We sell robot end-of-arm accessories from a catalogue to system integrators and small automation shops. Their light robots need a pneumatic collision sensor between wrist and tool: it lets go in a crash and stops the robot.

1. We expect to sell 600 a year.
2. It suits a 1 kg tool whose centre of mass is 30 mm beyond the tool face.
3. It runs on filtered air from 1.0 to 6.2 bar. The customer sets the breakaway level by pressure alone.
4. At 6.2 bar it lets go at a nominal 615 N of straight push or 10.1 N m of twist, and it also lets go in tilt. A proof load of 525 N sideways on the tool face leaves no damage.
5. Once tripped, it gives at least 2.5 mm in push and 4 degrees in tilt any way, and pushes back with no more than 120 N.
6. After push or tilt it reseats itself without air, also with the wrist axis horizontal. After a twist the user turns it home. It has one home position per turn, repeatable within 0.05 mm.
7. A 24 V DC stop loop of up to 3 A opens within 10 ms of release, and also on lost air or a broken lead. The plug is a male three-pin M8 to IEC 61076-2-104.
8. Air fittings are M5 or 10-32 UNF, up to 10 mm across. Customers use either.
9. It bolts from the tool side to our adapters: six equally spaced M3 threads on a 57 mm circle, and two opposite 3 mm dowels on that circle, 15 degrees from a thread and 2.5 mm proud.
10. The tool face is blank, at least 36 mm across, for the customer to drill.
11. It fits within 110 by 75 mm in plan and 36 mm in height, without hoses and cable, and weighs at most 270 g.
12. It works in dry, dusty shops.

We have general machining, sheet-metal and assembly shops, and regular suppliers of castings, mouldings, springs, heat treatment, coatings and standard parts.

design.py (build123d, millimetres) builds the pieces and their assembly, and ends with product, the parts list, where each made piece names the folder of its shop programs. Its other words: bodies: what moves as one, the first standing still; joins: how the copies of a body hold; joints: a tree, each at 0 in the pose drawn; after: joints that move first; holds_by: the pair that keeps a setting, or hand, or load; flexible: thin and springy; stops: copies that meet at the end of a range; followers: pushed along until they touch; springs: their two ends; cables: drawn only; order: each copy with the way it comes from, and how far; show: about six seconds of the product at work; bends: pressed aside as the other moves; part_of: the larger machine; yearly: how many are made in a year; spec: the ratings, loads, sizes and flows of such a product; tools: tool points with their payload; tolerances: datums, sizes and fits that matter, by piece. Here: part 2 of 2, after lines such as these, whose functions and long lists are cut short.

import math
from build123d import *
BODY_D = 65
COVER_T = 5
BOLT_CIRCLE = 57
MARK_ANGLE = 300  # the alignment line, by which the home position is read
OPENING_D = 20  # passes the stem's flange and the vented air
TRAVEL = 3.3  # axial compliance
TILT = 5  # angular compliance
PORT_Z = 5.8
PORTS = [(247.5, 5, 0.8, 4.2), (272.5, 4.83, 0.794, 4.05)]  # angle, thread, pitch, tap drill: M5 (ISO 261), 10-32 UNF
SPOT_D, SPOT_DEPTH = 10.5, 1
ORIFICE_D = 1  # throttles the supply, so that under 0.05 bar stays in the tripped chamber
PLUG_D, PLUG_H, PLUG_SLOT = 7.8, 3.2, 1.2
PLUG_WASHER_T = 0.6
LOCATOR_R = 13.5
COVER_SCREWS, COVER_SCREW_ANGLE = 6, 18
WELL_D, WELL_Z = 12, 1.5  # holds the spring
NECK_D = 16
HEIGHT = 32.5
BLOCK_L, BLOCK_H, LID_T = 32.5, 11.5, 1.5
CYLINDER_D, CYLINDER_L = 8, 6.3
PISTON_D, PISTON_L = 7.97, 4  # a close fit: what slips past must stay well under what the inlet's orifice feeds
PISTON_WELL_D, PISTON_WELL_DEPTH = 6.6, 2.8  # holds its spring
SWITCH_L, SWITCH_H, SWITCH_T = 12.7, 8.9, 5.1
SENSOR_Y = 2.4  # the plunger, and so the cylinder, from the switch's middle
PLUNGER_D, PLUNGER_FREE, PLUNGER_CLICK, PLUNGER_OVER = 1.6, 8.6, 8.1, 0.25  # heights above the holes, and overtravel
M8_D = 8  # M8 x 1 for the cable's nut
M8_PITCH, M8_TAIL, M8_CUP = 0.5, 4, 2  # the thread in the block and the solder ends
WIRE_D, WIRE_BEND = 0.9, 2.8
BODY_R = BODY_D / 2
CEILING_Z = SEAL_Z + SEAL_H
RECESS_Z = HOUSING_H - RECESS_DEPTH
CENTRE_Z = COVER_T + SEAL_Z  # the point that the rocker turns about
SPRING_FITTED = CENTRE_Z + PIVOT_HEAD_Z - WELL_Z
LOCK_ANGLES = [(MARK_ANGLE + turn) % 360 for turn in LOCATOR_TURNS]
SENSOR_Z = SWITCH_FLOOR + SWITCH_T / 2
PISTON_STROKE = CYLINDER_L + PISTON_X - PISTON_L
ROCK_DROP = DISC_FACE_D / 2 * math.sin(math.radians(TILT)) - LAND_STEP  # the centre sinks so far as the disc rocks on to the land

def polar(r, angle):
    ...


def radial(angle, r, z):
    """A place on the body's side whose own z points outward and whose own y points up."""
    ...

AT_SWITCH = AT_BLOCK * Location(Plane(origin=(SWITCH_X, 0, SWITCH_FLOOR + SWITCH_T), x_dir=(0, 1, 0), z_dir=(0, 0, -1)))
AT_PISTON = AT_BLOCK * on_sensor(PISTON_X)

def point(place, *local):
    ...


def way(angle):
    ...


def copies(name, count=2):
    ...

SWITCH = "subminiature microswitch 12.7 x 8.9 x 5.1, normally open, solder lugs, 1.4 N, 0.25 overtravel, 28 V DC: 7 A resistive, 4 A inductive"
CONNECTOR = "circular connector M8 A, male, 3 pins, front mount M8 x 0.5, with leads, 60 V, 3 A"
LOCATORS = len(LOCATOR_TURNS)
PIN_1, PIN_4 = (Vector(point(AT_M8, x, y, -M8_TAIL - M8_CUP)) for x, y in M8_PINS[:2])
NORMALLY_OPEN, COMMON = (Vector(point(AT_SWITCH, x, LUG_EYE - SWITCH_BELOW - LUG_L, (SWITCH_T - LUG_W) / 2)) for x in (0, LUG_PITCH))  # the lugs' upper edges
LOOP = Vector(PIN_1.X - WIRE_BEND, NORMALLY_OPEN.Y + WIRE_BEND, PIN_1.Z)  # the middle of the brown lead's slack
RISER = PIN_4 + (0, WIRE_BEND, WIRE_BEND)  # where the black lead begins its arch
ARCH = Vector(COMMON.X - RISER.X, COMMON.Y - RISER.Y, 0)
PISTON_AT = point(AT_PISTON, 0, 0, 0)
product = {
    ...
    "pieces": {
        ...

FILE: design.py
        "Switch plunger": {"bought": SWITCH, "material": "pbt", "finish": "red plastic", "grams": 0.01},
        "Switch terminals": {"bought": SWITCH, "material": "brass", "finish": "silver-plated", "grams": 0.05},
        "Connector shell": {"bought": CONNECTOR, "material": "brass, nickel plated", "finish": "nickel", "grams": 3.5,
                            "threads": [{"male": True, "d": M8_D, "pitch": M8_PITCH, "from": [0, 0, 0], "to": [0, 0, -M8_TAIL]}]},
        "Connector insert": {"bought": CONNECTOR, "material": "pa66", "finish": "black plastic", "grams": 0.25},
        "Connector pins": {"bought": CONNECTOR, "material": "brass, gold plated", "finish": "gold", "grams": 0.3},
        "Connector seal": {"bought": CONNECTOR, "material": "rubber NBR", "finish": "black rubber", "grams": 0.03},
    },
    "bodies": {
        "housing": ["Housing-1", "Cover-1"],
        "spring seat": ["Spring seat-1"],
        "rocker": ["Rocker disc-1", "Locator seat-1", "Tool plate-1", "Long dowel-1", "Short dowel-1", *copies("Clamp half"), *copies("Clamp screw")],
        "piston": ["Sensor piston-1", "Trip screw-1"],
        "plunger": ["Switch plunger-1"],
    },
    "joins": [
        ["Locator seat-1", "Rocker disc-1", "glue"],  # retaining compound; the flat keys it, and the locators press it into its groove
        ["Cover dowel-1", "Cover-1", "press"],
        ["Long dowel-1", "Tool plate-1", "press"],
        ["Short dowel-1", "Tool plate-1", "press"],
        # Medium thread locker, as a wrist shakes; on the trip screw and the locators a wicking grade, after they are set.
        # It fills the locators' thread play, so that a twist cannot shift them; their pins hold the setting while it cures.
        ["Trip screw-1", "Sensor piston-1", "glue"],
        *[[locator, "Housing-1", "glue"] for locator in copies("Locator", LOCATORS)],
        *[[screw, "Housing-1", "glue"] for screw in copies("Lock screw", LOCATORS) + copies("Block screw") + copies("Cover screw", COVER_SCREWS)],
        *[[screw, "Switch housing-1", "glue"] for screw in copies("Switch screw") + copies("Lid screw") + ["Connector shell-1"]],
        *[[screw, half, "glue"] for screw, half in zip(copies("Clamp screw"), reversed(copies("Clamp half")))],
    ],
    # At 6.2 bar air and spring hold 615 N: at best 10.7 N m of pure tilt, and 10.1 N m of twist as the greased locators climb their vees.
    # A side force on the tool face climbs the vees too, and trips it at 230 to 350 N (5 to 7 N m), by its direction.
    # Every axis is passive, and the twist is endless.
    "joints": [
        {"name": "push", "type": "slide", "on": "housing", "moves": "spring seat", "at": [0, 0, CENTRE_Z], "axis": [0, 0, -1], "range": [0, TRAVEL]},
        {"name": "rock", "type": "ball", "on": "spring seat", "moves": "rocker", "at": [0, 0, CENTRE_Z], "axis": [0, 0, 1],
         "range": {"tilt": [-TILT, TILT], "lean": [-TILT, TILT]}, "after": {"push": ROCK_DROP}, "holds_by": ["Locator-1", "Locator seat-1"]},
        {"name": "sensor", "type": "slide", "on": "housing", "moves": "piston", "at": PISTON_AT, "axis": [-1, 0, 0], "range": [0, PISTON_STROKE], "holds_by": "load"},
        {"name": "switch", "type": "slide", "on": "housing", "moves": "plunger", "at": point(AT_SWITCH, SENSOR_Y, PLUNGER_FREE, SWITCH_T / 2),
         "axis": [-1, 0, 0], "range": [0, PLUNGER_FREE - PLUNGER_CLICK + PLUNGER_OVER]},
    ],
    "stops": [
        {"joint": "push", "at": 0, "between": ["Rocker disc-1", "Housing-1"]},
        {"joint": "push", "at": TRAVEL, "between": ["Rocker disc-1", "Cover-1"]},
        *[{"joint": joint, "at": end, "between": ["Rocker disc-1", "Cover-1"]} for joint in ("rock.tilt", "rock.lean") for end in (-TILT, TILT)],
        {"joint": "sensor", "at": 0, "between": ["Sensor piston-1", "Piston circlip-1"]},
        {"joint": "sensor", "at": PISTON_STROKE, "between": ["Sensor piston-1", "Switch housing-1"]},
    ],
    # On 50 mm2 the contact shuts by 0.8 bar and opens by 0.5. The springs drive the piston back with 2.6 N, against 0.25 N of air after a trip.
    "followers": [{"joint": "switch", "between": ["Switch plunger-1", "Trip screw-1"], "toward": -1}],
    "bends": [["Foam collar-1", copy] for copy in ["Rocker disc-1", *copies("Clamp half"), *copies("Clamp screw")]],  # the neck presses its open cells aside, the clamp down
    "springs": [
        {"copy": "Bias spring-1", "from": ["housing", [0, 0, WELL_Z]], "to": ["spring seat", [0, 0, WELL_Z + SPRING_FITTED]]},
        {"copy": "Piston spring-1", "from": ["piston", point(AT_PISTON, 0, 0, PISTON_L - PISTON_WELL_DEPTH)], "to": ["housing", point(AT_PISTON, 0, 0, PISTON_L + PISTON_STROKE)]}],
    "tools": [{"on": "Tool plate-1", "at": [0, 0, HEIGHT], "payload_kg": 1}],
    # One rail: the robot's stop loop, 24 V DC, 3 A at most, fused in its controller, through the M8 connector. No motor, brake or encoder.
    # Pin 1 goes to the switch's normally open lug and pin 4 to its common, by the connector's own leads of 0.25 mm2 in PTFE; pin 3 is spare.
    # Air pressure holds the contact shut, so a crash, lost air or a broken lead all stop the robot.
    "cables": [
        {"d": WIRE_D, "finish": "brown plastic", "through": [
            ["housing", PIN_1, [0, 1, 0]], ["housing", LOOP + (WIRE_BEND, 0, 0), [0, 1, 0]], ["housing", LOOP + (0, WIRE_BEND, WIRE_D / 2), [-1, 0, 0.15]],
            ["housing", LOOP + (-WIRE_BEND, 0, WIRE_D), [0, -1, 0.1]], ["housing", LOOP + (0, -WIRE_BEND, 1.4 * WIRE_D), [1, 0, 0]],
            ["housing", NORMALLY_OPEN + (0, 0, WIRE_D / 2), [1, 0, 0]]]},
        {"d": WIRE_D, "finish": "black plastic", "through": [
            ["housing", PIN_4, [0, 1, 0]], ["housing", RISER, [0, 0, 1]], ["housing", RISER + ARCH / 2 + (0, 0, ARCH.length / 2), ARCH.normalized()],
            ["housing", COMMON, [0, 0, -1]]]},
    ],
    "order": [
        {"put": ["Housing-1"]},
        {"group": "rocker", "steps": [{"put": ["Rocker disc-1"]}, {"put": ["Locator seat-1"], "from": [0, 0, 1], "travel": 16}]},
        {"put": ["@rocker"], "from": [0, 0, -1], "travel": 25},
        {"put": ["Spring seat-1"], "from": [0, 0, -1], "travel": 15},
        {"put": ["Bias spring-1"], "from": [0, 0, -1], "travel": 10},
        {"put": ["Cover O-ring-1"], "from": [0, 0, -1], "travel": 8},
        {"group": "cover", "steps": [{"put": ["Cover-1"]}, {"put": ["Cover dowel-1"], "from": [0, 0, 1], "travel": 10}]},
        {"put": ["@cover"], "from": [0, 0, -1], "travel": 12},
        {"put": copies("Cover screw", COVER_SCREWS), "from": [0, 0, -1], "travel": 12},
        {"put": ["Plug washer-1"], "from": way(PORTS[1][0]), "travel": 8},
        {"put": ["Port plug-1"], "from": way(PORTS[1][0]), "travel": 10},
        {"put": copies("Locator", LOCATORS), "from": [0, 0, 1], "travel": 15},  # left a quarter turn short
        *[{"put": [pin], "from": way(angle), "travel": 22} for pin, angle in zip(copies("Lock pin", LOCATORS), LOCK_ANGLES)],
        # The lock screws take up the threads' play now, until a locator turns stiffly; they are not touched after it is set
        *[{"put": [screw], "from": way(angle), "travel": 15} for screw, angle in zip(copies("Lock screw", LOCATORS), LOCK_ANGLES)],
        {"group": "sensor", "steps": [
            {"put": ["Switch housing-1"]},
            {"put": ["Piston spring-1"], "from": [1, 0, 0], "travel": 10},
            {"put": ["Sensor piston-1"], "from": [1, 0, 0], "travel": 10},
            {"put": ["Piston circlip-1"], "from": [1, 0, 0], "travel": 5},
            {"put": ["Trip screw-1"], "path": [[-6, 0, 0], [0, 0, 12]]}]},
        {"put": ["Sensor O-ring-1"], "from": [-1, 0, 0], "travel": 5},
        {"put": ["@sensor"], "from": [-1, 0, 0], "travel": 10},
        {"put": copies("Block screw"), "from": [-1, 0, 0], "travel": 28},  # in service a ball-end key passes under the connector
        {"put": ["Connector shell-1", "Connector insert-1", "Connector pins-1", "Connector seal-1"], "from": [0, -1, 0], "travel": 16},  # its leads turn freely with it
        # The leads are soldered and sleeved with the switch held above the block; their slack then lies in the well
        {"put": ["Switch case-1", "Switch plunger-1", "Switch terminals-1"], "from": [0, 0, 1], "travel": 12},
        {"put": copies("Switch washer"), "from": [0, 0, 1], "travel": 8},
        {"put": copies("Switch screw"), "from": [0, 0, 1], "travel": 14},
        # Under air: set the trip screw, then run each locator down until a flow meter first shows a leak, and back until it stops; then wick thread locker into their threads
        {"put": ["Switch lid-1"], "from": [0, 0, 1], "travel": 8},
        {"put": copies("Lid screw"), "from": [0, 0, 1], "travel": 8},
        {"put": ["Foam collar-1"], "from": [0, 0, 1], "travel": 12},  # stretched over the stem's flange
        {"group": "plate", "steps": [{"put": ["Tool plate-1"]}, {"put": ["Long dowel-1", "Short dowel-1"], "from": [0, 0, -1], "travel": 14}]},
        {"put": ["@plate"], "from": [0, 0, 1], "travel": 10},  # joint faces and flanks degreased and dry, so that friction holds the plate's angle
        *[{"put": [half], "from": way(MARK_ANGLE + turn), "travel": 36} for half, turn in zip(copies("Clamp half"), (-90, 90))],
        *[{"put": [screw], "from": way(MARK_ANGLE + turn), "travel": 25} for screw, turn in zip(copies("Clamp screw"), (-90, 90))],
    ],
    "show": [
        {"move": {"sensor": PISTON_STROKE}, "seconds": 0.2},
        {"move": {"push": TRAVEL, "sensor": 0}, "seconds": 0.6},
        {"move": {"push": 0}, "seconds": 0.4},
        {"move": {"sensor": PISTON_STROKE}, "seconds": 0.2},
        {"move": {"push": ROCK_DROP, "rock.tilt": TILT, "sensor": 0}, "seconds": 0.5},
        {"move": {"rock.tilt": 0, "rock.lean": TILT}, "seconds": 0.5},
        {"move": {"rock.tilt": -TILT, "rock.lean": 0}, "seconds": 0.5},
        {"move": {"rock.tilt": 0, "rock.lean": -TILT}, "seconds": 0.5},
        {"move": {"rock.lean": 0}, "seconds": 0.3},
        {"move": {"rock.turn": 360}, "seconds": 1.8},
        {"move": {"push": 0}, "seconds": 0.3},
        {"move": {"sensor": PISTON_STROKE}, "seconds": 0.2},
    ],
    "tolerances": {
        "Sensor piston": {"features": [{"at": [PISTON_D / 2, 0, PISTON_L / 2], "size": "h7", "ra": 0.8}]},
        "Switch housing": {"features": [{"at": [-CYLINDER_L / 2, SENSOR_Y, SENSOR_Z], "d": CYLINDER_D, "size": "H6", "ra": 0.4}]},  # honed
        "Housing": {"features": [{"at": [*polar(LOCATOR_R, angle), CEILING_Z + 1], "position": 0.1} for angle in LOCK_ANGLES]},  # keeps each ball on its hollow flanks
    },
    "spec": {
        "grams": 240,
        "size": [BODY_D + BLOCK_L, BODY_D - SPOT_DEPTH + PLUG_WASHER_T + PLUG_H, HEIGHT],
        "volts": 24,
        "mates": [["Housing-1", "M5"], ["Cover-1", f"PCD {BOLT_CIRCLE}"]],
        "loads": [  # the highest pressure, and the push, tilt and twist that break away at it
            {"in": "Housing-1", "bar": 6.2},
            {"on": "Tool plate-1", "newtons": 615, "way": [0, 0, -1], "at": [0, 0, HEIGHT]},
            {"on": "Tool plate-1", "newtons": 525, "way": [1, 0, 0], "at": [0, 0, HEIGHT]},  # a proof load with the whole tilt moment; a side force trips it sooner
            {"joint": "rock.turn", "newton_metres": 10.1}],
        "flows": [{"of": "air", "bar": 6.2, "in": point(radial(PORTS[0][0], BODY_R - 3, COVER_T + PORT_Z), 0, 0, 0),
                   "out": [(OPENING_D + NECK_D) / 4, 0, COVER_T + RECESS_Z - 1], "open": {"push": ROCK_DROP}, "shut": {"push": 0}, "bore": ORIFICE_D}],
    },
}
